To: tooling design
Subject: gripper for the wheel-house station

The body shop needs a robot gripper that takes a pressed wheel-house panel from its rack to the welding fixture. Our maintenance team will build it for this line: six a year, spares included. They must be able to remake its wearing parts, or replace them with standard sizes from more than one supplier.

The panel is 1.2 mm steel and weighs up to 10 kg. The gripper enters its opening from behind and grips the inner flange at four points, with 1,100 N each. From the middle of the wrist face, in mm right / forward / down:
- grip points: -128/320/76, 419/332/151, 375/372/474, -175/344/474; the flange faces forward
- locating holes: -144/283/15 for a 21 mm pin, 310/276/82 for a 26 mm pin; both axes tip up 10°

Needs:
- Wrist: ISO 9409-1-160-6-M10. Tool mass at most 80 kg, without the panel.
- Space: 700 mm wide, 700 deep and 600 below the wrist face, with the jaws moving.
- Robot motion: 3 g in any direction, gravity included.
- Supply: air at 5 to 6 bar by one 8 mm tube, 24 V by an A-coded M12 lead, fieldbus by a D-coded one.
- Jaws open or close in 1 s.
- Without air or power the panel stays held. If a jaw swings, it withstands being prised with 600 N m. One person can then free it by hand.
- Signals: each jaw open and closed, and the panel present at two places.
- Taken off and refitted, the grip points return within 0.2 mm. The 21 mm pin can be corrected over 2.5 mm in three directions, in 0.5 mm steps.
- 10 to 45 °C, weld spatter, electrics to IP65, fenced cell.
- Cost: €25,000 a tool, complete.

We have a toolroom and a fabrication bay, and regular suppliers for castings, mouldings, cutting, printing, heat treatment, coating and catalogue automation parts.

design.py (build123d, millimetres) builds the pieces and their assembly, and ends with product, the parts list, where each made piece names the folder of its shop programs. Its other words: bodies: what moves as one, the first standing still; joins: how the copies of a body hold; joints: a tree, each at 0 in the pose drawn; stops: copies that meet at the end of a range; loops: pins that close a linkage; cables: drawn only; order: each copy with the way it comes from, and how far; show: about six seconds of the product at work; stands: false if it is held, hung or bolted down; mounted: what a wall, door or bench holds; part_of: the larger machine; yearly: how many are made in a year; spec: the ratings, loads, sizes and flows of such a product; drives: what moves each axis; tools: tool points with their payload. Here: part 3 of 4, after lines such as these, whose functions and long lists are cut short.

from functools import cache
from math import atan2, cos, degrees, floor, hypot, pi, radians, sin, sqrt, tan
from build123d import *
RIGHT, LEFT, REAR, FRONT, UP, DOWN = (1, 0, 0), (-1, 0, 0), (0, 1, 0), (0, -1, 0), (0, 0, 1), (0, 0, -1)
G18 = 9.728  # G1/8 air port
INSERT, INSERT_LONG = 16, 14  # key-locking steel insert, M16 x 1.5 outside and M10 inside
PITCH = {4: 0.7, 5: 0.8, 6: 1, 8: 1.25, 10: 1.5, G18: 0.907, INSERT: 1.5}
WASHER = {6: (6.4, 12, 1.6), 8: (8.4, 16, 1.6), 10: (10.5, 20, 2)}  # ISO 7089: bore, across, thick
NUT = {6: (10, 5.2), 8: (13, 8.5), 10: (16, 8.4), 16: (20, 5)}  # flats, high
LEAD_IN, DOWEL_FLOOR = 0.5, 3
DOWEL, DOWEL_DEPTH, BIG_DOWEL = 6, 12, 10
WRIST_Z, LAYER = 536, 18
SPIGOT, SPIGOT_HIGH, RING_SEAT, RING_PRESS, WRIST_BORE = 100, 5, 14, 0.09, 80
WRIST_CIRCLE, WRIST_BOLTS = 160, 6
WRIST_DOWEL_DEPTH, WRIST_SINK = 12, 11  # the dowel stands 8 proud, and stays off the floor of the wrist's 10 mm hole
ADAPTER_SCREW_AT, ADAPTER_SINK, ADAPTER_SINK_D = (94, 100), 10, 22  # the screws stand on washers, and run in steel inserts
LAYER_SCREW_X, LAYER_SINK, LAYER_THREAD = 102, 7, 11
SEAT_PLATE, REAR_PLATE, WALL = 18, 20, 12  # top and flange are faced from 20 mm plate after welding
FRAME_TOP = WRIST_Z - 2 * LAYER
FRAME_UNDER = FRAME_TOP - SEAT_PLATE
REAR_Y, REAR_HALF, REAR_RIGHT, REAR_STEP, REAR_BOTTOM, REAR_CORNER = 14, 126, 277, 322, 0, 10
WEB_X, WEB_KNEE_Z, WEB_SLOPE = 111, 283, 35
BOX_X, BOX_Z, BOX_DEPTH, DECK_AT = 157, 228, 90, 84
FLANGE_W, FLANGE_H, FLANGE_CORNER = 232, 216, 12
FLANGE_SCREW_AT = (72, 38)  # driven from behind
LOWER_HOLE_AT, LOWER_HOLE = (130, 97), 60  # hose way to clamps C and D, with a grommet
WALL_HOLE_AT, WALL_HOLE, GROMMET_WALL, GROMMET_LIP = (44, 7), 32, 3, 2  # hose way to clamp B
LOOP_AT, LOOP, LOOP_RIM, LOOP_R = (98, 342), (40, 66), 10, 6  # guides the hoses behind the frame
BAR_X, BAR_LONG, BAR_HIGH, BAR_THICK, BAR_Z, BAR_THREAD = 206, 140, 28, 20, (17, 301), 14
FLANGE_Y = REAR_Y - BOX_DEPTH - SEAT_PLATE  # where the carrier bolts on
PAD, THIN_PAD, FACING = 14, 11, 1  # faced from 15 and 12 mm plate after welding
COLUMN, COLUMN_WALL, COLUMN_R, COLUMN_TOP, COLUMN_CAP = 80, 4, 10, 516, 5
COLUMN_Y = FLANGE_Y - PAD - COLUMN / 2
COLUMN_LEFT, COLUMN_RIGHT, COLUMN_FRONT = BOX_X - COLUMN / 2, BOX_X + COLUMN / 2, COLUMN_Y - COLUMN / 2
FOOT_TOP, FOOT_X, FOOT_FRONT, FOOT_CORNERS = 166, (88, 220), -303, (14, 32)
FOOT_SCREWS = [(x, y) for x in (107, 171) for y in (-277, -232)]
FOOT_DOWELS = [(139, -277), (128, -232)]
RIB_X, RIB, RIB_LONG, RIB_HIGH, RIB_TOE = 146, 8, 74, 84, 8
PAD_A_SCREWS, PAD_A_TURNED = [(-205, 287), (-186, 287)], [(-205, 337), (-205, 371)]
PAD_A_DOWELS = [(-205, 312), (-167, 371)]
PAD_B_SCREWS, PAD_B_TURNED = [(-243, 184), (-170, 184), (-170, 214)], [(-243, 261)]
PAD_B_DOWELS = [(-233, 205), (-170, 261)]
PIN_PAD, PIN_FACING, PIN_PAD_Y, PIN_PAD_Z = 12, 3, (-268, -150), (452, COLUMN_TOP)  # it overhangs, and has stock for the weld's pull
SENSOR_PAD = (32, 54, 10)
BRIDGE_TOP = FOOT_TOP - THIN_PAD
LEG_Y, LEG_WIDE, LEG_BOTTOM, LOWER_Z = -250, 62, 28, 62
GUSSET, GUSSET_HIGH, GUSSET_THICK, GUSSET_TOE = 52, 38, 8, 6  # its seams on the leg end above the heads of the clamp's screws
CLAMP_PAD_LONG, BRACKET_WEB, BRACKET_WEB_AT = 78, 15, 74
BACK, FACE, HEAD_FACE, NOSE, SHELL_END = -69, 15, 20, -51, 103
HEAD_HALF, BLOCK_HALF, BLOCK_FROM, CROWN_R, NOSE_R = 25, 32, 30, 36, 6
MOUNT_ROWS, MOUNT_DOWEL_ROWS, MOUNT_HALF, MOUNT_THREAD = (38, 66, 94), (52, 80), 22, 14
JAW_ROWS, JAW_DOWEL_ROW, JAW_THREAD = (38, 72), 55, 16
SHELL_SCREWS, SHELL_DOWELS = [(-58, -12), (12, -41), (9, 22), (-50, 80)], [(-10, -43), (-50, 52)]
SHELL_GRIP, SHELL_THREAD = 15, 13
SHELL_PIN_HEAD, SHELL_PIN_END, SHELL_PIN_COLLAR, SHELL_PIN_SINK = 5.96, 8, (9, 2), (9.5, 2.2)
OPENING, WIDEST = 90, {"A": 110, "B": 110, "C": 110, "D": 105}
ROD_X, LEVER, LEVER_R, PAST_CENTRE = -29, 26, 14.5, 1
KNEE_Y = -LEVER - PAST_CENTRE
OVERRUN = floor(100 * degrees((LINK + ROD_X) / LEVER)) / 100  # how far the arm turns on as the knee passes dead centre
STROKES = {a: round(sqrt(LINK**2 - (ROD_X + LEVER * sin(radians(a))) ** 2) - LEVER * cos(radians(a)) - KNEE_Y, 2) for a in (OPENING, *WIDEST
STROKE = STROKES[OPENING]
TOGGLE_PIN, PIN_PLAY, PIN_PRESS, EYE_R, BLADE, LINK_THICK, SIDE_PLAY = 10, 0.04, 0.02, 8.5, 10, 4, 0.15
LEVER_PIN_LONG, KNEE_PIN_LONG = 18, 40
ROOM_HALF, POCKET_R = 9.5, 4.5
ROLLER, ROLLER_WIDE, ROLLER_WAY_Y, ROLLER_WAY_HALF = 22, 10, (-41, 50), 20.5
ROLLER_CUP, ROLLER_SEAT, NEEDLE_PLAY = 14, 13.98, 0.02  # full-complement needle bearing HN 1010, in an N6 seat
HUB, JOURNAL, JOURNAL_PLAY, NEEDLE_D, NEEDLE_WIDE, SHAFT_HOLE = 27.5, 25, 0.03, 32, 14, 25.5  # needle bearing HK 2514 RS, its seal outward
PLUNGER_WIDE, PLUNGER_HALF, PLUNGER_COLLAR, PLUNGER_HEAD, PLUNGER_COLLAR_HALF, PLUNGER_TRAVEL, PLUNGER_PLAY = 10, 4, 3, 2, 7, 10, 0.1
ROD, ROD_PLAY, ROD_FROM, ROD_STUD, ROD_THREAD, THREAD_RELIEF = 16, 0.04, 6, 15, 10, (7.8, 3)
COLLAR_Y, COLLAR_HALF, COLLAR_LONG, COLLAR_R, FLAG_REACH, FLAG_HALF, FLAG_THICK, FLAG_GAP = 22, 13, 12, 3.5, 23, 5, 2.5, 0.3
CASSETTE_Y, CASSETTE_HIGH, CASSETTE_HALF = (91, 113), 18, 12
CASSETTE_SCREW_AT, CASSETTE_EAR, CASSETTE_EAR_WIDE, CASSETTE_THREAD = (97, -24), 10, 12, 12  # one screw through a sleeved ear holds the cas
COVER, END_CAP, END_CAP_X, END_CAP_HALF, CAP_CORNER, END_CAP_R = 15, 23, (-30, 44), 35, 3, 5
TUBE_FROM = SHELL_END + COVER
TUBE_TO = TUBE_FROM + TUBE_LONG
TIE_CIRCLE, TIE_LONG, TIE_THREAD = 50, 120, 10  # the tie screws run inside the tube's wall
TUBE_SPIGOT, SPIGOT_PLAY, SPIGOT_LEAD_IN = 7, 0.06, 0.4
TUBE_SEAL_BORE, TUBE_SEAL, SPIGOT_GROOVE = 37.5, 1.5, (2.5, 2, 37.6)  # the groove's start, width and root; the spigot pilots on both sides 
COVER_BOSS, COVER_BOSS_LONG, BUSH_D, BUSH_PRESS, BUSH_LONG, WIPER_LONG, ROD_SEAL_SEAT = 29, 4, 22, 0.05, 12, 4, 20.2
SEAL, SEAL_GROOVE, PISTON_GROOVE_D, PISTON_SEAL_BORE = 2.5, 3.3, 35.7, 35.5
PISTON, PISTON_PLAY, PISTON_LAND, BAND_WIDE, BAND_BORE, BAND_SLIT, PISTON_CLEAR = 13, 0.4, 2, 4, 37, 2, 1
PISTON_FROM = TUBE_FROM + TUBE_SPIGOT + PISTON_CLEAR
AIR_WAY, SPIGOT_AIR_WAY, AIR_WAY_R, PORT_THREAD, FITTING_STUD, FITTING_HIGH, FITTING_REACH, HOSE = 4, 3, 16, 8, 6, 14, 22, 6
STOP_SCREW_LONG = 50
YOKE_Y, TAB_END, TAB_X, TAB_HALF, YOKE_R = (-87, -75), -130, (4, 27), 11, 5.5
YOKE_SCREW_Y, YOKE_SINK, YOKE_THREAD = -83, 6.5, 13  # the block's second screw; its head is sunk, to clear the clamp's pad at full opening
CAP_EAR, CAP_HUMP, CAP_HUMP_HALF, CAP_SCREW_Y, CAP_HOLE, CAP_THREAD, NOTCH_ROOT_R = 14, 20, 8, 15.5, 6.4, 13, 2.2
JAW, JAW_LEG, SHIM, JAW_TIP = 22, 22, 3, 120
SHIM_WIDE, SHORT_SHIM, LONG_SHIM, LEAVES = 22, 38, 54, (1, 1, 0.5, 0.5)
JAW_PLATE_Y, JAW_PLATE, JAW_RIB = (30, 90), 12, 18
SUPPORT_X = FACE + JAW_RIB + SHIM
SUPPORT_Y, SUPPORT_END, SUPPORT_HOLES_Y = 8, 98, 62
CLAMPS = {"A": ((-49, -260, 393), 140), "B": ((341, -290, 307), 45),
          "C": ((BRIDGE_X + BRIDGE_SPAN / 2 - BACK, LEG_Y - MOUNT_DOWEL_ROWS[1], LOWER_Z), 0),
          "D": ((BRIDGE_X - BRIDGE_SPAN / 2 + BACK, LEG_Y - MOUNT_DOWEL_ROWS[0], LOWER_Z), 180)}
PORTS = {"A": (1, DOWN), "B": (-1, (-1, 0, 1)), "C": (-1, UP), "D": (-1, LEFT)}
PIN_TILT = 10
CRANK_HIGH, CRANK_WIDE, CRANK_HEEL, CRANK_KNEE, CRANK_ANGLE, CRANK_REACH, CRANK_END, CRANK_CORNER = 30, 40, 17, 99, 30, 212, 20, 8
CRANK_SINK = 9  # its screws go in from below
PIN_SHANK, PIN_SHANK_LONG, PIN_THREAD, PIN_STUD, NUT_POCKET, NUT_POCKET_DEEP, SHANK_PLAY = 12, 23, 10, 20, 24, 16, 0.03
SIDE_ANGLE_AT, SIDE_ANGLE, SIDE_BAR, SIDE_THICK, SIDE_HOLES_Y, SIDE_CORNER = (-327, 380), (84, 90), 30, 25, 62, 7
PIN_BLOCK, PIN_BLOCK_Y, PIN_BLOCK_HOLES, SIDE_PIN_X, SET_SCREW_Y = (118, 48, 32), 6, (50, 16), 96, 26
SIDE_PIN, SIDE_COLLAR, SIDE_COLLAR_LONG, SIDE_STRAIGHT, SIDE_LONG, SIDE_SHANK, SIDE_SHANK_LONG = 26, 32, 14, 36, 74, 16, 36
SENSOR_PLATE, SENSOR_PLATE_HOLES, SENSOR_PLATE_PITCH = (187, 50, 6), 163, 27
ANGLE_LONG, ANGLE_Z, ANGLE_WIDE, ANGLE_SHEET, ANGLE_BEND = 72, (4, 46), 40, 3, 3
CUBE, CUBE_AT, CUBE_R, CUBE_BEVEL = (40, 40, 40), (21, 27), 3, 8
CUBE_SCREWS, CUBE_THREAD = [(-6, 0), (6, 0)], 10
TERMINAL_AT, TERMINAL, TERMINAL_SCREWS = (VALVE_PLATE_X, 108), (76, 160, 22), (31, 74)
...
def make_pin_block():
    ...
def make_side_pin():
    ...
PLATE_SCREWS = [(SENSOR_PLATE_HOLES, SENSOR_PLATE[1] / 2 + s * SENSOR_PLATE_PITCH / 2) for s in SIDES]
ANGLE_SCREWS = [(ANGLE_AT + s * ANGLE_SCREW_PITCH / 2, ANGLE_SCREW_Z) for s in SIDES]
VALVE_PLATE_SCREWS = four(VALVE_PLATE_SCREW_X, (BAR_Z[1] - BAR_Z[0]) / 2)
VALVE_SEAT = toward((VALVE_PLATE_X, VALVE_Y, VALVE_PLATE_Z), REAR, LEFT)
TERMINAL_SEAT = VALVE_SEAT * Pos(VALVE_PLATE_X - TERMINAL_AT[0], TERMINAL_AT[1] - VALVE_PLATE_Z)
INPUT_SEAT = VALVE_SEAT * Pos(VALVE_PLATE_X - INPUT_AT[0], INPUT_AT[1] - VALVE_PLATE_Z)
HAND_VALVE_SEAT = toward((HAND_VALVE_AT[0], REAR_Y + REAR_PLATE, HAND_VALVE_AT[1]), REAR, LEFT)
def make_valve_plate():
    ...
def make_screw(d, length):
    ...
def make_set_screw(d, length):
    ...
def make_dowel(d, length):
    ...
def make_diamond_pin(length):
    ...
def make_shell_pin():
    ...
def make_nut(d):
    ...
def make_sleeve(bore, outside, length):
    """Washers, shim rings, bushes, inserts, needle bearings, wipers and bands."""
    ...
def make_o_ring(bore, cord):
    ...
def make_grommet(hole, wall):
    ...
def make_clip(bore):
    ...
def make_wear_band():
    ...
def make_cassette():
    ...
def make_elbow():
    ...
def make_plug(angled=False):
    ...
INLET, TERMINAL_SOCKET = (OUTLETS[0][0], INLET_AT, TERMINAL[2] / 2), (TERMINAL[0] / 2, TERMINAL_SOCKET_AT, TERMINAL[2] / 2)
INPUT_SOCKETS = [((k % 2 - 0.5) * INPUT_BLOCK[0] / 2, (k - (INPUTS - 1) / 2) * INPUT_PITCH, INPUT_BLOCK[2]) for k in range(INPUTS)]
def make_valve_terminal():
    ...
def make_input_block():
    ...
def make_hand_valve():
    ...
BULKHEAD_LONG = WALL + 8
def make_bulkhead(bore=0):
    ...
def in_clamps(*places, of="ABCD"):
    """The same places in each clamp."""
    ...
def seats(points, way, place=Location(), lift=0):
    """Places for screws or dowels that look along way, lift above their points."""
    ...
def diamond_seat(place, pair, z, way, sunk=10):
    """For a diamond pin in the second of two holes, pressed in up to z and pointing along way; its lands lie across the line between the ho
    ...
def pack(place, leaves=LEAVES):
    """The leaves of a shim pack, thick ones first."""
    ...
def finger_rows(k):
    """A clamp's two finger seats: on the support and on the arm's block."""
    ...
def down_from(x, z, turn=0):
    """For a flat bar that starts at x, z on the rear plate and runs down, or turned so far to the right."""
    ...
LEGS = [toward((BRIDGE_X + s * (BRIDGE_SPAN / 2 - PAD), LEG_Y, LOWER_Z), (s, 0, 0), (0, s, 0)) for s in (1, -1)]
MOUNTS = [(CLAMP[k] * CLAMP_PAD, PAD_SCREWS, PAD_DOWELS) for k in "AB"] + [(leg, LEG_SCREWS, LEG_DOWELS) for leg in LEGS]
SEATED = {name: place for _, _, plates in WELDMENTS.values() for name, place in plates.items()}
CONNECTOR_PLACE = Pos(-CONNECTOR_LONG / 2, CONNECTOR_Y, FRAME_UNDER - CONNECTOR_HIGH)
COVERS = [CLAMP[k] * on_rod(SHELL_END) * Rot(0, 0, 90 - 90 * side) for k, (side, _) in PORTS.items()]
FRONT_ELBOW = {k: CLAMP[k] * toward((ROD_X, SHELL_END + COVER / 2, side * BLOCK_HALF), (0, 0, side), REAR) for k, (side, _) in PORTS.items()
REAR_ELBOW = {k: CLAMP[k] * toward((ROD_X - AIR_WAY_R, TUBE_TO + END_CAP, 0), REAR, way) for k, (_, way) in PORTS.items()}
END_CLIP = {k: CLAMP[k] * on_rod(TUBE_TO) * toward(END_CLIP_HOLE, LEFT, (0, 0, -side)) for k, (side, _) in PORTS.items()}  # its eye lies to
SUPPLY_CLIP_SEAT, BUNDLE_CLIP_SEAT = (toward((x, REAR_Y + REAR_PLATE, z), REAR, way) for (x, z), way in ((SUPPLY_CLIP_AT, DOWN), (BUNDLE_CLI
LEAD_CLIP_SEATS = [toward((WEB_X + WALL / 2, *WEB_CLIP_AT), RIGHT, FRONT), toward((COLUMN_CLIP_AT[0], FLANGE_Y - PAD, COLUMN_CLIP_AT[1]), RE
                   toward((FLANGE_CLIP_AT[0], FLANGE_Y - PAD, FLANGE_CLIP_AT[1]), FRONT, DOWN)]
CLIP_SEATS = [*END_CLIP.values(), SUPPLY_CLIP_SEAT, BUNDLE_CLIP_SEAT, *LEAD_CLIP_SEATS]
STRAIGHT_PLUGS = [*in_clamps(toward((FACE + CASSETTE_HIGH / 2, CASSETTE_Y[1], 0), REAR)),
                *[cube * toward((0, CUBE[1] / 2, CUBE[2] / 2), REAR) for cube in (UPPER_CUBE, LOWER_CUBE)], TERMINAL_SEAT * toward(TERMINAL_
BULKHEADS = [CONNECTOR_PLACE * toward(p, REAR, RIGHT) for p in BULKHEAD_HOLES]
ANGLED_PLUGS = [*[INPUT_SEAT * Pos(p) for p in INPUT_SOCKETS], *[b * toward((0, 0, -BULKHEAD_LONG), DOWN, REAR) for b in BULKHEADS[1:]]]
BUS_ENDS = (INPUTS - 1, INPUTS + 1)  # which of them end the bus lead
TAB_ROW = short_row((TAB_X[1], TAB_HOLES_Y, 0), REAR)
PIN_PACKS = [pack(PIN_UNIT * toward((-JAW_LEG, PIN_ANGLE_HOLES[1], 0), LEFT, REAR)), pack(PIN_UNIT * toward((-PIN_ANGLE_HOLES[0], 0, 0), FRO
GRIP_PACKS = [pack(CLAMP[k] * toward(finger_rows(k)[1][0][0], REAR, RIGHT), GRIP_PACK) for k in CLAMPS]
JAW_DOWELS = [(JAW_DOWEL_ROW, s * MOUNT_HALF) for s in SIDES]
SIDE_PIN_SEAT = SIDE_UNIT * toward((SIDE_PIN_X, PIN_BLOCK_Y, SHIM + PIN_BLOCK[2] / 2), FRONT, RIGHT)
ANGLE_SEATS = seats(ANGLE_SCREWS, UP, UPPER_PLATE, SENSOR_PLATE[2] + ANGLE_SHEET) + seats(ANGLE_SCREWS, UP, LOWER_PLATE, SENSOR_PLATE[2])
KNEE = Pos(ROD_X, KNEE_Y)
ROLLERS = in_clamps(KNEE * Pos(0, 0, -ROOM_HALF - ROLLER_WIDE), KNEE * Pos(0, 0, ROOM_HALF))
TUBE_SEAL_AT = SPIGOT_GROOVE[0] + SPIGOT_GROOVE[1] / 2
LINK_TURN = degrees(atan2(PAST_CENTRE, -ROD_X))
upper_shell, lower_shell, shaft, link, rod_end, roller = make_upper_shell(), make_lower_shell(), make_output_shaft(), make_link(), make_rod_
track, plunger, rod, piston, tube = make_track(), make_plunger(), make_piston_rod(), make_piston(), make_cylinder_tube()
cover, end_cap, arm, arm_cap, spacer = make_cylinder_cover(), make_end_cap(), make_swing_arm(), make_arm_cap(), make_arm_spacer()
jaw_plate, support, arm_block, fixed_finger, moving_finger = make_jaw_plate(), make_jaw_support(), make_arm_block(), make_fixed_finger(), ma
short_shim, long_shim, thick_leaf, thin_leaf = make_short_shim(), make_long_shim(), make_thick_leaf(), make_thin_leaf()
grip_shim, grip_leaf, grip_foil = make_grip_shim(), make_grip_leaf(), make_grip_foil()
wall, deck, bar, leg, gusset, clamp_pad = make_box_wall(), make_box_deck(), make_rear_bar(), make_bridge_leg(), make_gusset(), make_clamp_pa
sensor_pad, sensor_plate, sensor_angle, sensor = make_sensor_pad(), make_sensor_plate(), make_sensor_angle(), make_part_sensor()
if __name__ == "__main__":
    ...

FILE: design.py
    band, cassette, collar, elbow, bulkhead = make_wear_band(), make_cassette(), make_flag_collar(), make_elbow(), make_bulkhead()
    on_face, cheeks = toward((FACE, 0, 0), RIGHT, REAR), [Pos(0, 0, s * CHEEK_Z) for s in SIDES]
    assembly = Compound(children=[
        Pos(0, 0, WRIST_Z - LAYER) * make_wrist_plate(),  # Wrist plate-1
        Pos(0, 0, FRAME_TOP) * make_adapter_plate(),  # Adapter plate-1
        Pos(0, 0, WRIST_Z - RING_SEAT) * make_centring_ring(),  # Centring ring-1
        Pos(0, -WRIST_CIRCLE / 2, WRIST_Z - WRIST_DOWEL_DEPTH) * make_dowel(BIG_DOWEL, 20),  # Wrist dowel-1
        *[p * make_dowel(BIG_DOWEL, 40) for p in seats(level(ADAPTER_DOWELS, FRAME_TOP), UP, lift=-11)],  # Adapter dowel
        *[p * make_screw(5, 20) for p in seats(level(LAYER_SCREWS, FRAME_TOP + LAYER_SINK), DOWN)],  # Layer screw
        *[p * make_sleeve(*WASHER[10]) for p in seats(level(four(*ADAPTER_SCREW_AT), FRAME_TOP + LAYER - ADAPTER_SINK), UP)],  # Adapter washer
        *[p * make_screw(10, 25) for p in seats(level(four(*ADAPTER_SCREW_AT), FRAME_TOP + LAYER - ADAPTER_SINK), UP, lift=WASHER[10][2])],  # Adapter screw
        *[p * make_sleeve(10, INSERT, INSERT_LONG) for p in seats(level(four(*ADAPTER_SCREW_AT), FRAME_TOP), UP, lift=-INSERT_LONG - LEAD_IN)],  # Thread insert

        SEATED["Frame top"] * make_frame_top(),  # Frame top-1
        facing_front(REAR_Y + REAR_PLATE) * make_rear_plate(),  # Rear plate-1
        down_from(-WEB_X, FRAME_UNDER) * make_left_web(),  # Left web-1
        down_from(-WEB_X, WEB_KNEE_Z, 90 - WEB_SLOPE) * make_sloping_web(),  # Sloping web-1
        down_from(WEB_X, FRAME_UNDER) * make_right_web(),  # Right web-1
        *[down_from(BOX_X + s * (FLANGE_W - WALL) / 2, BOX_Z + BOX_WALL[0] / 2) * wall for s in SIDES],  # Box wall
        *[down_from(BOX_X - BOX_DECK[0] / 2, z, 90) * deck for z in DECK_Z],  # Box deck
        SEATED["Frame flange"] * make_frame_flange(),  # Frame flange-1
        *[toward((BAR_X, REAR_Y + REAR_PLATE, z), REAR, LEFT) * bar for z in BAR_Z],  # Rear bar
        Pos(LOOP_AT[0], REAR_Y + REAR_PLATE, LOOP_AT[1]) * make_hose_loop(),  # Hose loop-1
        toward((BOX_X + (FLANGE_W - WALL) / 2, REAR_Y - BOX_DEPTH / 2 - WALL_HOLE_AT[1], BOX_Z + WALL_HOLE_AT[0]), RIGHT) * make_grommet(WALL_HOLE, WALL),  # Grommet-1

        facing_front(REAR_Y + REAR_PLATE / 2, *LOWER_HOLE_AT) * make_grommet(LOWER_HOLE, REAR_PLATE),  # Lower grommet-1
        CONNECTOR_PLACE * make_connector_plate(),  # Connector plate-1

        SEATED["Carrier flange"] * make_carrier_flange(),  # Carrier flange-1
        Pos(BOX_X, COLUMN_Y, FOOT_TOP) * make_column(),  # Column-1
        Pos(BOX_X, COLUMN_Y, COLUMN_TOP) * make_column_cap(),  # Column cap-1
        SEATED["Foot"] * make_foot(),  # Foot-1
        Pos(0, COLUMN_FRONT, FOOT_TOP) * on_side(RIB_X) * make_rib(),  # Rib-1
        SEATED["Pad A"] * make_pad_a(),  # Pad A-1
        SEATED["Pad B"] * make_pad_b(),  # Pad B-1
        SEATED["Pin pad"] * make_pin_pad(),  # Pin pad-1
        SEATED["Side pad"] * make_side_pad(),  # Side pad-1
        UPPER_PLATE * Pos(SENSOR_PLATE_HOLES, SENSOR_PLATE[1] / 2, -SENSOR_PAD[2]) * sensor_pad,  # Sensor pad-1
        LOWER_PLATE * Pos(SENSOR_PLATE_HOLES, SENSOR_PLATE[1] / 2, SENSOR_PLATE[2] + SENSOR_PAD[2]) * Rot(0, 180, 0) * sensor_pad,  # Sensor pad-2
        *[p * make_dowel(BIG_DOWEL, 20) for p in seats(FLANGE_DOWELS, UP, facing_front(FLANGE_Y, BOX_X, BOX_Z), -10)],  # Flange dowel
        *[p * make_screw(10, 30) for p in seats(four(*FLANGE_SCREW_AT), DOWN, facing_front(FLANGE_Y, BOX_X, BOX_Z), SEAT_PLATE)],  # Flange screw

        SEATED["Bridge top"] * make_bridge_top(),  # Bridge top-1
        *[p * leg for p in LEGS],  # Bridge leg
        *[p * toward((-GUSSET_THICK / 2, BRIDGE_TOP - SEAT_PLATE - LOWER_Z, 0), RIGHT, DOWN) * gusset for p in LEGS],  # Gusset
        *[p * make_dowel(DOWEL, 20) for p in seats(level(FOOT_DOWELS, BRIDGE_TOP), UP, lift=-11)],  # Foot dowel
        *[p * make_sleeve(*WASHER[10]) for p in seats(level(FOOT_SCREWS, FOOT_TOP), UP)],  # Foot washer
        *[p * make_screw(10, 30) for p in seats(level(FOOT_SCREWS, FOOT_TOP), UP, lift=WASHER[10][2])],  # Foot screw

        SEATED["Base A"] * make_base_a(),  # Base A-1
        facing_front(CLAMPS["A"][0][1] + BRACKET_WEB_AT + BRACKET_WEB / 2, BASE_A_X) * make_web_a(),  # Web A-1
        SEATED["Clamp pad A"] * clamp_pad,  # Clamp pad A-1
        SEATED["Base B"] * make_base_b(),  # Base B-1
        facing_front(CLAMPS["B"][0][1] + BRACKET_WEB_AT + BRACKET_WEB / 2, BASE_B_X) * make_web_b(),  # Web B-1
        SEATED["Clamp pad B"] * clamp_pad,  # Clamp pad B-1
        *[p * make_dowel(DOWEL, 16) for p in seats(PAD_A_DOWELS, DOWN, on_side(COLUMN_LEFT - PAD), -9) + seats(PAD_B_DOWELS, UP, on_side(COLUMN_RIGHT + PAD), -9)],  # Bracket dowel
        *[p * make_screw(8, 20) for p in seats(PAD_A_SCREWS, DOWN, on_side(BASE_A_X)) + seats(PAD_B_SCREWS, UP, on_side(BASE_B_X))],  # Bracket screw
        *[p * make_screw(8, 25) for p in seats(PAD_A_TURNED, UP, on_side(COLUMN_LEFT)) + seats(PAD_B_TURNED, DOWN, on_side(COLUMN_RIGHT))],  # Pad screw
        *[p * make_dowel(DOWEL, 20) for place, _, dowels in MOUNTS for p in seats(dowels[:1], UP, place, PAD - 10)],  # Mount dowel
        *[diamond_seat(place, dowels, PAD, UP) * make_diamond_pin(20) for place, _, dowels in MOUNTS],  # Mount diamond pin
        *[p * make_screw(8, 25) for place, screws, _ in MOUNTS for p in seats(screws, DOWN, place)],  # Mount screw

        *[p * lower_shell for p in CLAMP.values()],  # Lower shell
        *[p * upper_shell for p in CLAMP.values()],  # Upper shell
        *[p * make_sleeve(JOURNAL, NEEDLE_D, NEEDLE_WIDE) for p in in_clamps(Pos(0, 0, -HEAD_HALF), Pos(0, 0, HEAD_HALF - NEEDLE_WIDE))],  # Needle bearing
        *[p * make_dowel(DOWEL, 16) for p in in_clamps(*seats(SHELL_DOWELS[:1], UP, lift=-8))],  # Shell dowel
        *[diamond_seat(p, SHELL_DOWELS, SHELL_PIN_COLLAR[1] - SHELL_PIN_SINK[1], UP, sunk=0) * make_shell_pin() for p in CLAMP.values()],  # Shell diamond pin
        *[p * make_screw(5, 25) for p in in_clamps(*seats(SHELL_SCREWS, UP, lift=SHELL_GRIP))],  # Shell screw
        *[p * track for p in in_clamps(Pos(*TRACK_AT))],  # Track
        *[p * plunger for p in in_clamps(Pos(ROD_X, NOSE))],  # Release plunger
        *[p * cassette for p in CLAMP.values()],  # Sensor cassette
        *[p * make_screw(5, 20) for p in in_clamps(*seats([CASSETTE_HOLE], RIGHT, lift=CASSETTE_EAR))],  # Cassette screw
        *[p * shaft for p in CLAMP.values()],  # Output shaft
        *[p * make_dowel(TOGGLE_PIN, LEVER_PIN_LONG) for p in in_clamps(Pos(0, -LEVER, -LEVER_PIN_LONG / 2))],  # Lever pin
        *[p * link for p in in_clamps(*[KNEE * Pos(0, 0, z) * Rot(0, 0, LINK_TURN) for z in (-BLADE / 2 - SIDE_PLAY - LINK_THICK, BLADE / 2 + SIDE_PLAY)])],  # Link
        *[p * rod_end for p in in_clamps(KNEE)],  # Rod end
        *[p * make_dowel(TOGGLE_PIN, KNEE_PIN_LONG) for p in in_clamps(KNEE * Pos(0, 0, -KNEE_PIN_LONG / 2))],  # Knee pin
        *[p * roller for p in ROLLERS],  # Roller
        *[p * make_sleeve(TOGGLE_PIN + NEEDLE_PLAY, ROLLER_CUP, ROLLER_WIDE) for p in ROLLERS],  # Roller bearing
        *[p * rod for p in in_clamps(on_rod(ROD_FROM))],  # Piston rod
        *[p * collar for p in in_clamps(on_rod(COLLAR_Y))],  # Flag collar
        *[p * make_set_screw(5, 5) for p in in_clamps(on_rod(COLLAR_Y) * toward(((ROD - ROD_PLAY) / 2 + 5, 0, COLLAR_SCREW_Z), RIGHT))],  # Collar screw
        *[p * cover for p in COVERS],  # Cylinder cover
        *[p * make_sleeve(ROD - ROD_PLAY, BUSH_D + BUSH_PRESS, WIPER_LONG) for p in in_clamps(on_rod(SHELL_END - COVER_BOSS_LONG))],  # Wiper
        *[p * make_sleeve(ROD, BUSH_D + BUSH_PRESS, BUSH_LONG) for p in in_clamps(on_rod(SHELL_END - COVER_BOSS_LONG + WIPER_LONG))],  # Rod bush
        *[p * make_o_ring(ROD, SEAL) for p in in_clamps(on_rod(SHELL_END - COVER_BOSS_LONG + WIPER_LONG + BUSH_LONG + SEAL_GROOVE / 2))],  # Rod seal
        *[p * piston for p in in_clamps(on_rod(PISTON_FROM))],  # Piston
        *[p * make_o_ring(PISTON_SEAL_BORE, SEAL) for p in in_clamps(on_rod(PISTON_FROM + PISTON_LAND + SEAL_GROOVE / 2))],  # Piston seal
        *[p * band for p in in_clamps(on_rod(PISTON_FROM + BAND_FROM))],  # Wear band
        *[p * tube for p in in_clamps(on_rod(TUBE_FROM))],  # Cylinder tube
        *[p * make_o_ring(TUBE_SEAL_BORE, TUBE_SEAL) for p in in_clamps(on_rod(TUBE_FROM + TUBE_SEAL_AT), on_rod(TUBE_TO - TUBE_SEAL_AT))],  # Tube seal
        *[p * end_cap for p in in_clamps(on_rod(TUBE_TO))],  # End cap
        *[p * make_screw(5, TIE_LONG) for p in in_clamps(*seats(TIES, UP, on_rod(TUBE_TO), END_CAP - TIE_SINK))],  # Tie screw
        *[p * make_set_screw(8, STOP_SCREW_LONG) for p in in_clamps(on_rod(PISTON_FROM + PISTON + STROKE + STOP_SCREW_LONG))],  # Opening screw
        *[p * make_nut(8) for p in in_clamps(on_rod(TUBE_TO + END_CAP) * Rot(0, 0, 30))],  # Sealing nut
        *[p * elbow for k in CLAMPS for p in (FRONT_ELBOW[k], REAR_ELBOW[k])],  # Flow control

        CLAMP["A"] * arm,  # Swing arm A-1
        CLAMP["B"] * arm,  # Swing arm B-1
        CLAMP["C"] * arm,  # Swing arm C-1
        CLAMP["D"] * arm,  # Swing arm D-1
        *[p * arm_cap for p in in_clamps(*cheeks, of="A")],  # Arm cap A
        *[p * arm_cap for p in in_clamps(*cheeks, of="B")],  # Arm cap B
        *[p * arm_cap for p in in_clamps(*cheeks, of="C")],  # Arm cap C
        *[p * arm_cap for p in in_clamps(*cheeks, of="D")],  # Arm cap D
        *[p * make_screw(6, 25) for p in in_clamps(*seats([(-CAP_EAR, y, z) for y, z in four(CAP_SCREW_Y, CHEEK_Z)], LEFT))],  # Cap screw
        *[p * spacer for p in in_clamps(toward(TAB_ROW[0][0], RIGHT, REAR))],  # Arm spacer
        *[p * make_dowel(DOWEL, 28) for p in in_clamps(*seats(TAB_ROW[1], RIGHT, lift=-10))],  # Tab dowel
        *[p * make_screw(8, 45) for p in in_clamps(*seats(TAB_ROW[0], LEFT, lift=TAB_X[1] - TAB_X[0]))],  # Tab screw
        *[p * make_screw(6, 35) for p in in_clamps(toward((TAB_X[0] + YOKE_SINK, YOKE_SCREW_Y, 0), LEFT))],  # Yoke screw
        CLAMP["A"] * make_wedge_block(),  # Arm block A-1
        CLAMP["B"] * arm_block,  # Arm block B-1
        CLAMP["C"] * arm_block,  # Arm block C-1
        CLAMP["D"] * arm_block,  # Arm block D-1
        CLAMP["A"] * make_short_finger(),  # Moving finger A-1
        CLAMP["B"] * moving_finger,  # Moving finger B-1
        CLAMP["C"] * moving_finger,  # Moving finger C-1
        CLAMP["D"] * moving_finger,  # Moving finger D-1
        CLAMP["A"] * on_face * jaw_plate,  # Jaw plate A-1
        CLAMP["B"] * on_face * jaw_plate,  # Jaw plate B-1
        CLAMP["C"] * on_face * jaw_plate,  # Jaw plate C-1
        CLAMP["D"] * on_face * jaw_plate,  # Jaw plate D-1
        CLAMP["A"] * support,  # Jaw support A-1
        CLAMP["B"] * support,  # Jaw support B-1
        CLAMP["C"] * support,  # Jaw support C-1
        CLAMP["D"] * support,  # Jaw support D-1
        CLAMP["A"] * make_long_finger(),  # Fixed finger A-1
        CLAMP["B"] * fixed_finger,  # Fixed finger B-1
        CLAMP["C"] * fixed_finger,  # Fixed finger C-1
        CLAMP["D"] * fixed_finger,  # Fixed finger D-1
        *[p * make_dowel(DOWEL, 20) for p in in_clamps(*seats(JAW_DOWELS[:1], UP, on_face, -10))],  # Jaw dowel
        *[p * make_diamond_pin(20) for p in in_clamps(diamond_seat(on_face, JAW_DOWELS, 0, DOWN))],  # Jaw diamond pin
        *[p * make_screw(8, 25) for p in in_clamps(*seats([(y, s * MOUNT_HALF) for y in JAW_ROWS for s in SIDES], UP, on_face, JAW_PLATE))],  # Jaw screw
        *[p * long_shim for p in in_clamps(toward((SUPPORT_X - SHIM, SUPPORT_HOLES_Y, 0), RIGHT, REAR))],  # Support shim
        *[p * make_dowel(DOWEL, 24) for p in in_clamps(*seats(SUPPORT_ROW[1], LEFT, lift=-10))],  # Support dowel
        *[p * make_screw(8, 40) for p in in_clamps(*seats(SUPPORT_ROW[0], RIGHT, lift=JAW_LEG))],  # Support screw
        *[CLAMP[k] * toward(finger_rows(k)[0][0][0], FRONT, RIGHT) * short_shim for k in CLAMPS],  # Finger shim
        *[leaves[0] * grip_shim for leaves in GRIP_PACKS],  # Grip shim
        *[leaves[1] * grip_leaf for leaves in GRIP_PACKS],  # Grip leaf
        *[p * grip_foil for leaves in GRIP_PACKS for p in leaves[2:]],  # Grip foil
        *[p * make_dowel(DOWEL, 24) for k in CLAMPS for row, way in zip(finger_rows(k), (FRONT, REAR)) for p in seats(row[1], way, CLAMP[k], -10)],  # Finger dowel
        *[p * make_screw(8, 40) for k in CLAMPS for row, way in zip(finger_rows(k), (REAR, FRONT)) for p in seats(row[0], way, CLAMP[k], JAW_LEG)],  # Finger screw

        PIN_UNIT * make_pin_angle(),  # Pin angle-1
        PIN_UNIT * make_cranked_arm(),  # Cranked arm-1
        *[p * thick_leaf for leaves in PIN_PACKS for p in leaves[:2]],  # Thick leaf
        *[p * thin_leaf for leaves in PIN_PACKS for p in leaves[2:]],  # Thin leaf
        *[p * make_dowel(DOWEL, 24) for p in seats(PIN_PAD_ROW[1], LEFT, PIN_UNIT, -10) + seats(CRANK_ROW[1], FRONT, PIN_UNIT, -10)],  # Pin unit dowel
        *[p * make_screw(8, 30) for p in seats(PIN_PAD_ROW[0], LEFT, PIN_UNIT, SHIM + PIN_PAD)],  # Pin pad screw
        *[p * make_screw(8, 40) for p in seats(CRANK_ROW[0], FRONT, PIN_UNIT, SHIM + CRANK_HIGH - CRANK_SINK)],  # Crank screw
        *[p * make_sleeve(PIN_SHANK, 18, LEAVES[0]) for p in pack(PIN_UNIT * PIN_SEAT)[:2]],  # Thick shim ring
        *[p * make_sleeve(PIN_SHANK, 18, LEAVES[2]) for p in pack(PIN_UNIT * PIN_SEAT)[2:]],  # Thin shim ring
        PIN_UNIT * PIN_SEAT * Pos(0, 0, SHIM) * make_locating_pin(),  # Locating pin-1
        PIN_UNIT * PIN_SEAT * toward((0, 0, NUT_POCKET_DEEP - CRANK_WIDE), DOWN) * make_sleeve(*WASHER[PIN_THREAD]),  # Pin washer-1
        PIN_UNIT * PIN_SEAT * toward((0, 0, NUT_POCKET_DEEP - CRANK_WIDE - WASHER[PIN_THREAD][2]), DOWN) * make_nut(PIN_THREAD),  # Pin nut-1
        SIDE_UNIT * make_side_angle(),  # Side angle-1
        SIDE_UNIT * Pos(0, 0, SHIM) * make_pin_block(),  # Pin block-1
        SIDE_PIN_SEAT * make_side_pin(),  # Side pin-1
        SIDE_UNIT * toward((0, SIDE_HOLES_Y, -SIDE_THICK / 2), LEFT, REAR) * long_shim,  # Side shim-1
        SIDE_UNIT * Pos(PIN_BLOCK_ROW[0][0]) * short_shim,  # Block shim-1
        *[p * make_dowel(DOWEL, 24) for p in seats(SIDE_PAD_ROW[1], LEFT, SIDE_UNIT, -10) + seats(PIN_BLOCK_ROW[1], UP, SIDE_UNIT, -10)],  # Side dowel
        *[p * make_screw(8, 35) for p in seats(SIDE_PAD_ROW[0], RIGHT, SIDE_UNIT, JAW_LEG)],  # Side screw
        *[p * make_screw(8, 45) for p in seats(PIN_BLOCK_ROW[0], DOWN, SIDE_UNIT, SIDE_THICK)],  # Block screw
        SIDE_PIN_SEAT * toward(((SIDE_SHANK - SHANK_PLAY) / 2 + 12, 0, -SET_SCREW_Y), RIGHT) * make_set_screw(8, 12),  # Pin set screw-1

        UPPER_PLATE * sensor_plate,  # Upper sensor plate-1
        LOWER_PLATE * sensor_plate,  # Lower sensor plate-1
        *[p * sensor_angle for p in (UPPER_ANGLE, LOWER_ANGLE)],  # Sensor angle
        UPPER_CUBE * sensor,  # Upper sensor-1
        LOWER_CUBE * sensor,  # Lower sensor-1
        *[p * make_screw(8, 16) for p in seats(PLATE_SCREWS, UP, UPPER_PLATE, SENSOR_PLATE[2] + WASHER[8][2]) + seats(PLATE_SCREWS, DOWN, LOWER_PLATE, WASHER[8][2])],  # Plate screw
        *[p * make_sleeve(*WASHER[8]) for p in seats(PLATE_SCREWS, UP, UPPER_PLATE, SENSOR_PLATE[2]) + seats(PLATE_SCREWS, DOWN, LOWER_PLATE)],  # Plate washer
        *[p * make_sleeve(*WASHER[6]) for p in ANGLE_SEATS],  # Angle washer
        *[p * Pos(0, 0, WASHER[6][2]) * make_screw(6, 20) for p in ANGLE_SEATS],  # Angle screw
        *[p * make_nut(6) for p in seats(ANGLE_SCREWS, DOWN, UPPER_PLATE) + seats(ANGLE_SCREWS, DOWN, LOWER_PLATE, ANGLE_SHEET)],  # Angle nut
        *[p * make_screw(4, 10) for cube in (UPPER_CUBE, LOWER_CUBE) for p in seats(CUBE_SCREWS, DOWN, cube, ANGLE_SHEET)],  # Sensor screw

        VALVE_SEAT * make_valve_plate(),  # Valve plate-1
        *[p * make_screw(8, 20) for p in seats(VALVE_PLATE_SCREWS, UP, VALVE_SEAT)],  # Valve plate screw
        TERMINAL_SEAT * make_valve_terminal(),  # Valve terminal-1
        INPUT_SEAT * make_input_block(),  # Input block-1
        HAND_VALVE_SEAT * make_hand_valve(),  # Hand valve-1
        *[p * make_screw(4, 30) for p in seats(four(*TERMINAL_SCREWS), UP, TERMINAL_SEAT, TERMINAL[2]) + seats([(0, s * INPUT_SCREWS) for s in SIDES], UP, INPUT_SEAT, INPUT_BLOCK[2]) + seats(HAND_VALVE_SCREWS, UP, HAND_VALVE_SEAT, HAND_VALVE[2])],  # Unit screw
        BULKHEADS[0] * make_bulkhead(SUPPLY_HOSE),  # Air bulkhead-1
        BULKHEADS[1] * bulkhead,  # M12 bulkhead-1
        BULKHEADS[2] * bulkhead,  # Bus bulkhead-1
        *[p * toward((0, 0, -WALL), DOWN) * make_nut(16) for p in BULKHEADS],  # Bulkhead nut
        *[p * make_plug() for p in STRAIGHT_PLUGS],  # Straight plug
        *[p * make_plug(angled=True) for n, p in enumerate(ANGLED_PLUGS) if n not in BUS_ENDS],  # Angled plug
        *[ANGLED_PLUGS[n] * make_plug(angled=True) for n in BUS_ENDS],  # Bus plug
        *[p * make_clip(CYLINDER_CLIP) for p in END_CLIP.values()],  # Cylinder clip
        SUPPLY_CLIP_SEAT * make_clip(SUPPLY_CLIP),  # Supply clip-1
        BUNDLE_CLIP_SEAT * make_clip(BUNDLE_CLIP),  # Bundle clip-1
        *[p * make_clip(LEAD_CLIP) for p in LEAD_CLIP_SEATS],  # Lead clip
        *[p * Pos(0, 0, CLIP_TAB) * make_screw(CLIP_SCREW, 10) for p in CLIP_SEATS],  # Clip screw
    ])

# ================================================================ product
CYAN, YELLOW, ORANGE, MAROON = "#14aad0 paint", "#d4ca34 paint", "#d89e30 paint", "#9e2a62 paint"
GREEN, PURPLE, RED, WHITE = "#10a04a paint", "#46288a paint", "#c62c26 paint", "#dcdcde paint"
ALU, HARD_ALU, S235, C45, CRMO = "aluminium 6061-T6", "aluminium 7075-T6", "mild steel S235", "steel C45", "alloy steel 42CrMo4"
BLACK = "blackened steel"


def made(material, finish, *names, folder=None):
    return {n: {"folder": folder or n.lower().replace(" ", "_"), "material": material, "finish": finish} for n in names}


def painted(name, material, finishes, folder_a=None):
    """One piece for each clamp, each in its own colour."""
    folder = name.lower().replace(" ", "_")
    return {f"{name} {k}": {"folder": folder_a if k == "A" and folder_a else folder, "material": material, "finish": finish} for k, finish in zip(CLAMPS, finishes)}


def bought(what, *names, **more):
    return {n: {"bought": what, **more} for n in names}


def thread(male, d, start, end, pitch=None):
    return {"male": male, "d": d, "pitch": pitch or PITCH[d], "from": list(start), "to": list(end)}


def socket(at, way, male=True):
    return thread(male, M12, at, Vector(at) + Vector(way) * SOCKET_LONG, 1)


PIECES = {
    **made(ALU, CYAN, "Wrist plate", "Adapter plate"), **made(C45, BLACK, "Centring ring"),
    **made(ALU, YELLOW, "Frame top", "Rear plate", "Left web", "Sloping web", "Right web", "Box wall", "Box deck", "Frame flange", "Rear bar", "Hose loop", "Connector plate"),
    **made(S235, ORANGE, "Carrier flange", "Column", "Column cap", "Foot", "Rib", "Pad A", "Pad B", "Pin pad", "Side pad", "Sensor pad"),
    **made(ALU, WHITE, "Bridge top", "Bridge leg", "Gusset"),
    **made(S235, RED, "Base A", "Web A"), **made(S235, RED, "Clamp pad A", folder="clamp_pad"),
    **made(S235, PURPLE, "Base B", "Web B"), **made(S235, PURPLE, "Clamp pad B", folder="clamp_pad"),
    **made(HARD_ALU, MAROON, "Lower shell", "Upper shell"), **made(ALU, MAROON, "Cylinder cover", "Cylinder tube", "End cap"),
    **made("tool steel O1", BLACK, "Output shaft"), **made(CRMO, BLACK, "Link", "Rod end"), **made(CRMO, MAROON, "Release plunger"), **made(C45, BLACK, "Flag collar"),
    **made("bearing steel 100Cr6", "steel", "Roller"), **made("tool steel O1", "steel", "Track"),
    **made(C45, "chrome", "Piston rod"), **made(ALU, "aluminium", "Piston"),
    **painted("Swing arm", CRMO, (MAROON, GREEN, MAROON, MAROON)), **painted("Arm cap", CRMO, (MAROON, GREEN, MAROON, MAROON)),
    **painted("Jaw plate", HARD_ALU, (MAROON, GREEN, GREEN, MAROON)), **painted("Jaw support", CRMO, (MAROON, GREEN, MAROON, MAROON)),
    **painted("Arm block", HARD_ALU, (PURPLE, GREEN, "#d8a82c paint", WHITE), "wedge_block"),
    **painted("Fixed finger", C45, (RED, MAROON, PURPLE, WHITE), "long_finger"),
    **painted("Moving finger", C45, (GREEN, CYAN, RED, PURPLE), "short_finger"),
    **made(ALU, PURPLE, "Arm spacer"),
    **made("stainless steel 304", "stainless steel", "Finger shim", "Block shim", folder="short_shim"),
    **made("stainless steel 304", "stainless steel", "Support shim", "Side shim", folder="long_shim"),
    **made("stainless steel 304", "stainless steel", "Grip shim", "Grip leaf", "Grip foil"),
    **made("stainless steel 304", RED, "Thick leaf", "Thin leaf"),
    **made(HARD_ALU, MAROON, "Pin angle"), **made(HARD_ALU, CYAN, "Cranked arm"), **made(HARD_ALU, GREEN, "Side angle"), **made(HARD_ALU, WHITE, "Pin block"),
    **made("tool steel O1", "#4a1620 paint", "Locating pin"), **made("tool steel O1", PURPLE, "Side pin"),
    **made(ALU, PURPLE, "Upper sensor plate", folder="sensor_plate"), **made(ALU, "#c8c8cc paint", "Lower sensor plate", folder="sensor_plate"),
    **made(S235, RED, "Sensor angle"), **made(ALU, "aluminium", "Valve plate"),

    **bought("ISO4762 M4x10", "Sensor screw"), **bought("ISO4762 M4x30", "Unit screw"),
    **bought("ISO4762 M5x10", "Clip screw"), **bought("ISO4762 M5x20", "Layer screw", "Cassette screw"), **bought("ISO4762 M5x25", "Shell screw", finish=BLACK), **bought(f"ISO4762 M5x{TIE_LONG}", "Tie screw", finish=BLACK),
    **bought("ISO4762 M6x20", "Angle screw", finish=BLACK), **bought("ISO4762 M6x25", "Cap screw", finish=BLACK),  # the blackened screws are of class 12.9
    **bought("ISO4762 M6x35", "Yoke screw", finish=BLACK),
    **bought("ISO4762 M8x16", "Plate screw", finish=BLACK), **bought("ISO4762 M8x20", "Bracket screw", "Valve plate screw", finish=BLACK),
    **bought("ISO4762 M8x25", "Mount screw", "Pad screw", "Jaw screw", finish=BLACK), **bought("ISO4762 M8x30", "Pin pad screw", finish=BLACK),
    **bought("ISO4762 M8x35", "Side screw", finish=BLACK), **bought("ISO4762 M8x40", "Support screw", "Finger screw", "Crank screw", finish=BLACK),
    **bought("ISO4762 M8x45", "Tab screw", "Block screw", finish=BLACK), **bought("ISO4762 M10x25", "Adapter screw", finish=BLACK),

    **bought("ISO4762 M10x30", "Flange screw", "Foot screw"),
    **bought("ISO4026 M5x5", "Collar screw"), **bought("ISO4026 M8x12", "Pin set screw", finish=BLACK), **bought(f"ISO4026 M8x{STOP_SCREW_LONG}", "Opening screw", finish=BLACK),
    **bought("ISO2338 6x16", "Shell dowel", "Bracket dowel"), **bought("ISO2338 6x20", "Foot dowel", "Mount dowel", "Jaw dowel"),
    **bought("ISO2338 6x24", "Support dowel", "Finger dowel", "Pin unit dowel", "Side dowel"), **bought("ISO2338 6x28", "Tab dowel"),
    **bought("ISO2338 10x20", "Flange dowel"), **bought("ISO2338 10x20", "Wrist dowel", finish=BLACK), **bought("ISO2338 10x40", "Adapter dowel"),
    **bought(f"hardened dowel pin DIN 6325 10 x {LEVER_PIN_LONG}", "Lever pin", material="bearing steel 100Cr6"),
    **bought(f"hardened dowel pin DIN 6325 10 x {KNEE_PIN_LONG}", "Knee pin", material="bearing steel 100Cr6"),
    **bought("hardened diamond locating pin 6 m6 x 20", "Mount diamond pin", "Jaw diamond pin", material="bearing steel 100Cr6"),
    **bought(f"hardened diamond locating pin with collar, shank 6 m6, head {SHELL_PIN_HEAD} h6", "Shell diamond pin", material="bearing steel 100Cr6"),
    **bought("key-locking thread insert M10, M16 x 1.5 outside, 14 long", "Thread insert", material="stainless steel 303",
             threads=[thread(male, d, (0, 0, 0), (0, 0, INSERT_LONG)) for male, d in ((True, INSERT), (False, 10))]),
    **bought("ISO7089 M6", "Angle washer"), **bought("ISO7089 M8", "Plate washer"), **bought("ISO7089 M10", "Adapter washer", "Foot washer", "Pin washer"),
    **bought("ISO7040 M6", "Angle nut"), **bought("ISO7040 M10", "Pin nut"),
    **bought("shim ring DIN 988 12 x 18 x 1", "Thick shim ring", material="spring steel"), **bought("shim ring DIN 988 12 x 18 x 0.5", "Thin shim ring", material="spring steel"),
    **bought("sealed drawn-cup needle bearing HK 2514 RS", "Needle bearing", material="bearing steel 100Cr6", grams=23),
    **bought("full-complement drawn-cup needle bearing HN 1010, greased", "Roller bearing", material="bearing steel 100Cr6", grams=5),
    **bought("sintered bronze bush 16 x 22 x 12", "Rod bush", material="sintered bronze", finish="bronze"),
    **bought("rod wiper 16 x 22 x 4", "Wiper", material="rubber NBR", finish="black rubber"),
    **bought("split PTFE wear band 37 x 40 x 4", "Wear band", material="PTFE", finish="brown plastic", flexible=True),
    **bought("cable grommet 26 x 32 x 12", "Grommet", material="rubber EPDM", finish="black rubber"),
    **bought("cable grommet 54 x 60 x 20", "Lower grommet", material="rubber EPDM", finish="black rubber"),
    **{name: {"bought": f"rubber-lined P-clip DIN 3016, {bore} x {CLIP_WIDE}", "material": "galvanised steel DX51D", "finish": "black rubber", "grams": grams}
       for name, bore, grams in (("Lead clip", LEAD_CLIP, 4), ("Supply clip", SUPPLY_CLIP, 5), ("Cylinder clip", CYLINDER_CLIP, 6), ("Bundle clip", BUNDLE_CLIP, 7))},
    **bought("ORING 16x2.5", "Rod seal"), **bought("ORING 35.5x2.5", "Piston seal"), **bought("ORING 37.5x1.5", "Tube seal"),
    **bought("sealing lock nut M8", "Sealing nut", material=S235, finish="zinc steel", threads=[thread(False, 8, (0, 0, 0), (0, 0, NUT[8][1]))]),
    **bought("flow control elbow G1/8 for 6 mm tube", "Flow control", material="brass C360", finish="#2a2026 plastic", grams=22, threads=[thread(True, G18, (0, 0, 0), (0, 0, -FITTING_STUD))]),
    **bought("clamp sensor cassette, two inductive switches PNP 10-30 V 30 mA, M12, fixing ear with a metal sleeve", "Sensor cassette", material="PBT-GF30", finish="#7c2450 plastic", grams=55,
             threads=[socket((FACE + CASSETTE_HIGH / 2, CASSETTE_Y[1], 0), REAR)]),
    **{name: {"bought": "inductive cube sensor 40 x 40 x 40, reach 20 mm, PNP 10-30 V, M12", "material": "PBT-GF30", "finish": finish, "grams": 110,
              "threads": [socket((0, CUBE[1] / 2, CUBE[2] / 2), REAR), *[thread(False, 4, (*p, 0), (*p, CUBE_THREAD)) for p in CUBE_SCREWS]]}
       for name, finish in (("Upper sensor", "#10a04a plastic"), ("Lower sensor", "#c62c26 plastic"))},
    **bought("valve terminal, four bistable 5/2 solenoid valves 24 V 1 W, IO-Link", "Valve terminal", material=ALU, finish="aluminium", grams=750,
             threads=[socket(TERMINAL_SOCKET, RIGHT)]),
    **bought("lockable 3/2 hand valve, vents its outlet when shut, push-in for 8 mm tube", "Hand valve", material=ALU, finish="aluminium", grams=120),
    **bought("fieldbus input block IP67 24 V, 12 inputs and one IO-Link port, M12, its bus socket D-coded", "Input block", material="PBT-GF30", finish="black plastic", grams=320,
             threads=[socket(p, UP) for p in INPUT_SOCKETS]),
    **bought("push-in bulkhead union M16 for 8 mm tube", "Air bulkhead", material="brass C360", finish="nickel", grams=40, threads=[thread(True, 16, (0, 0, 0), (0, 0, -BULKHEAD_LONG), 1.5)]),
    **{name: {"bought": f"M12 bulkhead connector 4 A, {key}-coded", "material": "brass C360", "finish": "nickel", "grams": 40,
              "threads": [thread(True, 16, (0, 0, 0), (0, 0, -BULKHEAD_LONG), 1.5), socket((0, 0, -BULKHEAD_LONG), DOWN)]}
       for name, key in (("M12 bulkhead", "A"), ("Bus bulkhead", "D"))},
    **bought("lock nut M16 x 1.5", "Bulkhead nut", material="brass C360", finish="nickel", threads=[thread(False, 16, (0, 0, 0), (0, 0, 5), 1.5)]),
    **bought("moulded M12 plug, straight, 4 A, A-coded, five poles", "Straight plug", material="PA6", finish="black plastic", grams=14, threads=[socket((0, 0, 0), UP, False)]),
    **bought("moulded M12 plug, angled, 4 A, A-coded, five poles", "Angled plug", material="PA6", finish="black plastic", grams=16, threads=[socket((0, 0, 0), UP, False)]),
    **bought("moulded M12 plug, angled, 4 A, D-coded, shielded", "Bus plug", material="PA6", finish="black plastic", grams=16, threads=[socket((0, 0, 0), UP, False)]),
}

PIECES["Piston rod"]["threads"] = [thread(True, ROD_THREAD, (0, 0, -THREAD_RELIEF[1]), (0, 0, -ROD_STUD)),
                                   thread(True, ROD_THREAD, (0, 0, ROD_LONG + THREAD_RELIEF[1]), (0, 0, ROD_LONG + PISTON))]
PIECES["End cap"]["threads"] = [thread(False, 8, (0, 0, END_CAP), (0, 0, -TUBE_SPIGOT))]
PIECES["Frame top"]["threads"] = [thread(False, INSERT, (*p, SEAT_PLATE), (*p, 0)) for p in four(*ADAPTER_SCREW_AT)]
PIECES["Piston"]["threads"] = [thread(False, ROD_THREAD, (0, 0, 0), (0, 0, PISTON))]
PIECES["Rod end"]["threads"] = [thread(False, ROD_THREAD, (0, ROD_FROM - KNEE_Y, 0), (0, ROD_FROM - KNEE_Y - ROD_STUD - 3, 0))]

# How many of each a clamp has, where it is more than one
PER_CLAMP = {"Needle bearing": 2, "Shell screw": 4, "Link": 2, "Roller": 2, "Roller bearing": 2, "Tube seal": 2, "Tie screw": 4, "Flow control": 2,
             "Cap screw": 4, "Tab dowel": 2, "Jaw screw": 4, "Support dowel": 2, "Support screw": 2, "Grip foil": 5, "Finger dowel": 4,
             "Finger screw": 2, "Mount screw": 4, "Bracket dowel": 2}


def copies(name, last, first=1):
    return [f"{name}-{n}" for n in range(first, last + 1)]


def own(k, *names):
    """Clamp k's copies of these pieces."""
    n = list(CLAMPS).index(k)
    return [c for name in names for count in [PER_CLAMP.get(name, 1)] for c in copies(name, (n + 1) * count, n * count + 1)]


def xyz(v):
    return [round(c, 4) for c in v]


def put(names, way=None, travel=40, place=Location(), **more):
    names = [names] if isinstance(names, str) else names
    return {"put": names, **({"from": xyz(way_of(place, way)), "travel": travel} if way else {}), **more}


def group(name, *steps):
    return {"group": name, "steps": list(steps)}


def clamp_bodies(k):
    return {f"piston {k}": own(k, "Piston rod", "Piston", "Piston seal", "Wear band", "Rod end", "Flag collar", "Collar screw"),
            f"links {k}": own(k, "Link", "Knee pin", "Lever pin"),
            **{f"roller {k}{n}": list(pair) for n, pair in enumerate(zip(own(k, "Roller"), own(k, "Roller bearing")), 1)},
            f"arm {k}": [f"Swing arm {k}-1", *copies(f"Arm cap {k}", 2), f"Arm block {k}-1", f"Moving finger {k}-1",
                         *own(k, "Output shaft", "Cap screw", "Arm spacer", "Tab dowel", "Tab screw", "Yoke screw", "Grip shim", "Grip leaf", "Grip foil"),
                         *own(k, "Finger dowel")[2:], own(k, "Finger screw")[1]],
            f"plunger {k}": own(k, "Release plunger"), f"screw {k}": own(k, "Opening screw", "Sealing nut")}


def clamp_joints(k):
    at, swing = (lambda *p: xyz(point(CLAMP[k], p))), xyz(way_of(CLAMP[k], DOWN))
    backed_out = round((STROKES[WIDEST[k]] - STROKE) / PITCH[8] * 360, 2)
    return [{"name": f"cylinder {k}", "type": "slide", "on": "frame", "moves": f"piston {k}", "at": at(ROD_X, PISTON_FROM, 0), "axis": list(REAR),
             "range": [0, STROKES[WIDEST[k]]], "after": {f"opening {k}": backed_out}},
            {"name": f"clamp {k}", "type": "hinge", "on": "frame", "moves": f"arm {k}", "at": at(0, 0, 0), "axis": swing,
             "range": [-OVERRUN, WIDEST[k]], "after": {f"opening {k}": backed_out}},
            {"name": f"opening {k}", "type": "screw", "on": "frame", "moves": f"screw {k}", "at": at(ROD_X, TUBE_TO, 0), "axis": list(REAR), "pitch": PITCH[8],
             "range": [0, backed_out], "holds_by": own(k, "Sealing nut", "End cap")},
            {"name": f"knee {k}", "type": "hinge", "on": f"piston {k}", "moves": f"links {k}", "at": at(ROD_X, KNEE_Y, 0), "axis": swing},
            *[{"name": f"roller {k}{n}", "type": "hinge", "on": f"links {k}", "moves": f"roller {k}{n}", "at": at(ROD_X, KNEE_Y, side * ROOM_HALF), "axis": swing}
              for n, side in enumerate(SIDES, 1)],
            {"name": f"release {k}", "type": "slide", "on": "frame", "moves": f"plunger {k}", "at": at(ROD_X, NOSE, 0), "axis": list(REAR), "range": [0, PLUNGER_TRAVEL],
             "after": {f"cylinder {k}": 2 * PLUNGER_TRAVEL}, "holds_by": "hand"}]


def clamp_joins(k):
    one = lambda name: own(k, name)[0]
    pressed = [*zip(own(k, "Needle bearing"), own(k, "Lower shell", "Upper shell")), *[(d, one("Lower shell")) for d in own(k, "Shell dowel", "Shell diamond pin")],
               *[(pin, link) for pin in own(k, "Lever pin", "Knee pin") for link in own(k, "Link")], *zip(own(k, "Roller bearing"), own(k, "Roller")),
               (one("Rod bush"), one("Cylinder cover")), (one("Wiper"), one("Cylinder cover")),
               *[(d, f"Swing arm {k}-1") for d in own(k, "Tab dowel")], *[(d, f"Jaw plate {k}-1") for d in own(k, "Jaw dowel", "Jaw diamond pin")],
               *[(d, f"Jaw support {k}-1") for d in own(k, "Support dowel") + own(k, "Finger dowel")[:2]], *[(d, f"Arm block {k}-1") for d in own(k, "Finger dowel")[2:]],
               *[(d, CARRIED_BY[k]) for d in own(k, "Mount dowel", "Mount diamond pin")]]
    locked = [[one(name), one("Piston rod"), "glue"] for name in ("Rod end", "Piston")]  # thread locker, which also seals the piston's thread
    return [[a, b, "press"] for a, b in pressed] + [[cap, one("Output shaft"), "clamp"] for cap in copies(f"Arm cap {k}", 2)] + locked


def clamp_steps(k):
    go = lambda names, way=None, travel=50, **more: put(names, way, travel, CLAMP[k], **more)
    links, bearings, seals, elbows, dowels, screws = (own(k, n) for n in ("Link", "Needle bearing", "Tube seal", "Flow control", "Finger dowel", "Finger screw"))
    return [
        group(f"rod {k}", go(own(k, "Piston rod")), go(own(k, "Flag collar"), FRONT), go(own(k, "Collar screw"), RIGHT), go(own(k, "Rod end"), FRONT)),
        group(f"toggle {k}", go(links[0]), go(own(k, "Lever pin", "Knee pin"), UP), go(own(k, "Output shaft"), UP, 80), go(f"@rod {k}", UP), go(links[1], UP)),
        *[group(f"roller {k}{n}", go(roller), go(cup, UP)) for n, (roller, cup) in enumerate(zip(own(k, "Roller"), own(k, "Roller bearing")), 1)],
        group(f"lid {k}", go(own(k, "Upper shell")), go(bearings[1], UP)),
        group(f"cover {k}", go(own(k, "Cylinder cover")), *[go(own(k, n), FRONT) for n in ("Rod seal", "Rod bush", "Wiper")], go(seals[0], REAR)),
        group(f"piston {k}", go(own(k, "Piston")), go(own(k, "Piston seal"), FRONT), go(own(k, "Wear band"), REAR)),
        group(f"end {k}", go(own(k, "End cap")), go(seals[1], FRONT), go(own(k, "Opening screw"), REAR, 60), go(own(k, "Sealing nut"), REAR),
              go(own(k, "Cylinder clip"), LEFT), go(own(k, "Clip screw"), LEFT)),
        group(f"finger {k}", go(f"Arm block {k}-1"), go(dowels[2:], REAR), *[go(leaf, REAR) for leaf in own(k, "Grip shim", "Grip leaf", "Grip foil")],
              go(f"Moving finger {k}-1", REAR), go(screws[1], FRONT)),
        group(f"arm {k}", go(f"Swing arm {k}-1"), go(own(k, "Tab dowel"), RIGHT), go(own(k, "Arm spacer"), RIGHT), go(f"@finger {k}", RIGHT),
              go(own(k, "Tab screw", "Yoke screw"), LEFT)),
        group(f"support {k}", go(f"Jaw support {k}-1"), go(dowels[:2], FRONT), go(own(k, "Support dowel"), LEFT), go(own(k, "Support shim"), LEFT)),
        group(f"jaw {k}", go(f"Jaw plate {k}-1"), go(own(k, "Jaw dowel", "Jaw diamond pin"), LEFT), go(f"@support {k}", RIGHT), go(own(k, "Support screw"), RIGHT, 80),
              go(own(k, "Finger shim"), FRONT), go(f"Fixed finger {k}-1", FRONT), go(screws[0], REAR, 110)),
        group(f"clamp {k}", go(own(k, "Lower shell")), go(bearings[0], DOWN), go(own(k, "Shell dowel", "Shell diamond pin", "Track"), UP),
              go(f"@roller {k}1", UP), go(own(k, "Release plunger"), UP), go(f"@toggle {k}", UP, 80), go(f"@roller {k}2", UP),
              go(f"@lid {k}", UP), go(own(k, "Shell screw"), UP),
              go(f"@cover {k}", REAR, 60), go(f"@piston {k}", REAR), go(own(k, "Cylinder tube"), REAR),
              go(f"@end {k}", REAR), go(own(k, "Tie screw"), REAR, 150), go(elbows[0], (0, 0, PORTS[k][0])), go(elbows[1], REAR),
              go(f"@arm {k}", RIGHT), go(f"Arm cap {k}-1", DOWN), go(f"Arm cap {k}-2", UP), go(own(k, "Cap screw"), LEFT, 80),
              go(own(k, "Sensor cassette"), RIGHT), go(own(k, "Cassette screw"), RIGHT),
              go(f"@jaw {k}", RIGHT, 100), go(own(k, "Jaw screw"), RIGHT, 110), go(own(k, "Straight plug"), REAR, 100))]


def bracket_steps(k, way, screws, turned_round, detour=()):
    """An upper clamp is bolted to its bracket on the bench, and the two go onto the carrier together."""
    go = lambda names, way, travel=40: put(names, way, travel, CLAMP[k])
    return [group(f"bracket {k}", put(f"Base {k}-1"), put(f"Web {k}-1", way), go(f"Clamp pad {k}-1", RIGHT), go(own(k, "Mount dowel", "Mount diamond pin"), RIGHT),
                  go(f"@clamp {k}", RIGHT), go(own(k, "Mount screw"), LEFT, 30)),
            put(own(k, "Bracket dowel"), way), put(f"@bracket {k}", path=[xyz(Vector(way) * 10), *detour, xyz(Vector(FRONT) * 300)]),
            put(screws, way, 200), put(turned_round, -Vector(way), 200)]


CARRIED_BY = {"A": "Clamp pad A-1", "B": "Clamp pad B-1", "C": "Bridge leg-1", "D": "Bridge leg-2"}
# MIG fillets in the aluminium frame and bridge, MAG fillets in the steel carrier and brackets
WELDS = {"Rear plate-1": ["Frame top-1", "Left web-1", "Sloping web-1", "Right web-1", *copies("Box wall", 2), *copies("Box deck", 2), *copies("Rear bar", 2), "Hose loop-1"],
         "Frame top-1": ["Left web-1", "Right web-1", "Connector plate-1"], "Sloping web-1": ["Left web-1", "Box wall-1"], "Right web-1": ["Box deck-2"],
         "Frame flange-1": [*copies("Box wall", 2), *copies("Box deck", 2)],
         "Column-1": ["Carrier flange-1", "Column cap-1", "Foot-1", "Rib-1", "Pad A-1", "Pad B-1", "Pin pad-1", "Side pad-1", *copies("Sensor pad", 2)],
         "Foot-1": ["Rib-1", "Carrier flange-1"], "Bridge top-1": [*copies("Bridge leg", 2), *copies("Gusset", 2)],
         "Gusset-1": ["Bridge leg-1"], "Gusset-2": ["Bridge leg-2"], "Web A-1": ["Base A-1", "Clamp pad A-1"], "Web B-1": ["Base B-1", "Clamp pad B-1"]}
PRESSED = {"Wrist plate-1": ["Centring ring-1", "Wrist dowel-1"], "Adapter plate-1": copies("Adapter dowel", 2), "Frame flange-1": copies("Flange dowel", 2),
           "Bridge top-1": copies("Foot dowel", 2), "Pad A-1": own("A", "Bracket dowel"), "Pad B-1": own("B", "Bracket dowel"),
           "Pin angle-1": copies("Pin unit dowel", 4), "Side angle-1": copies("Side dowel", 4)}


def sensor_steps(n, name, angle, side):
    pair = lambda piece: copies(piece, 2 * n, 2 * n - 1)
    return [group(name, put(f"Sensor angle-{n}"), put(f"{name}-1", UP, place=angle), put(pair("Sensor screw"), DOWN, 60, angle), put(f"{name} plate-1", LEFT, place=angle),
                  put(pair("Angle washer"), RIGHT), put(pair("Angle screw"), RIGHT), put(pair("Angle nut"), LEFT), put(f"Straight plug-{4 + n}", REAR, place=UPPER_PLATE * on_side(0).inverse())),
            put(f"@{name}", side), put(pair("Plate washer"), side), put(pair("Plate screw"), side)]


TIPPED = Rot(-PIN_TILT, 0, 0)
# Frame, carrier, bridge and brackets are machined and painted between their welding and the next step.
# In the cell the adapter comes off again, goes onto the wrist with six M10 of the robot's, and takes the frame back on its four screws
ORDER = [
    put("Rear plate-1"), put(copies("Box deck", 2), FRONT), put("Right web-1", FRONT), put(copies("Box wall", 2), FRONT, 100), put("Frame flange-1", FRONT),
    put("Sloping web-1", FRONT, 120), put("Left web-1", FRONT, 120), put("Frame top-1", UP), put([*copies("Rear bar", 2), "Hose loop-1"], REAR),
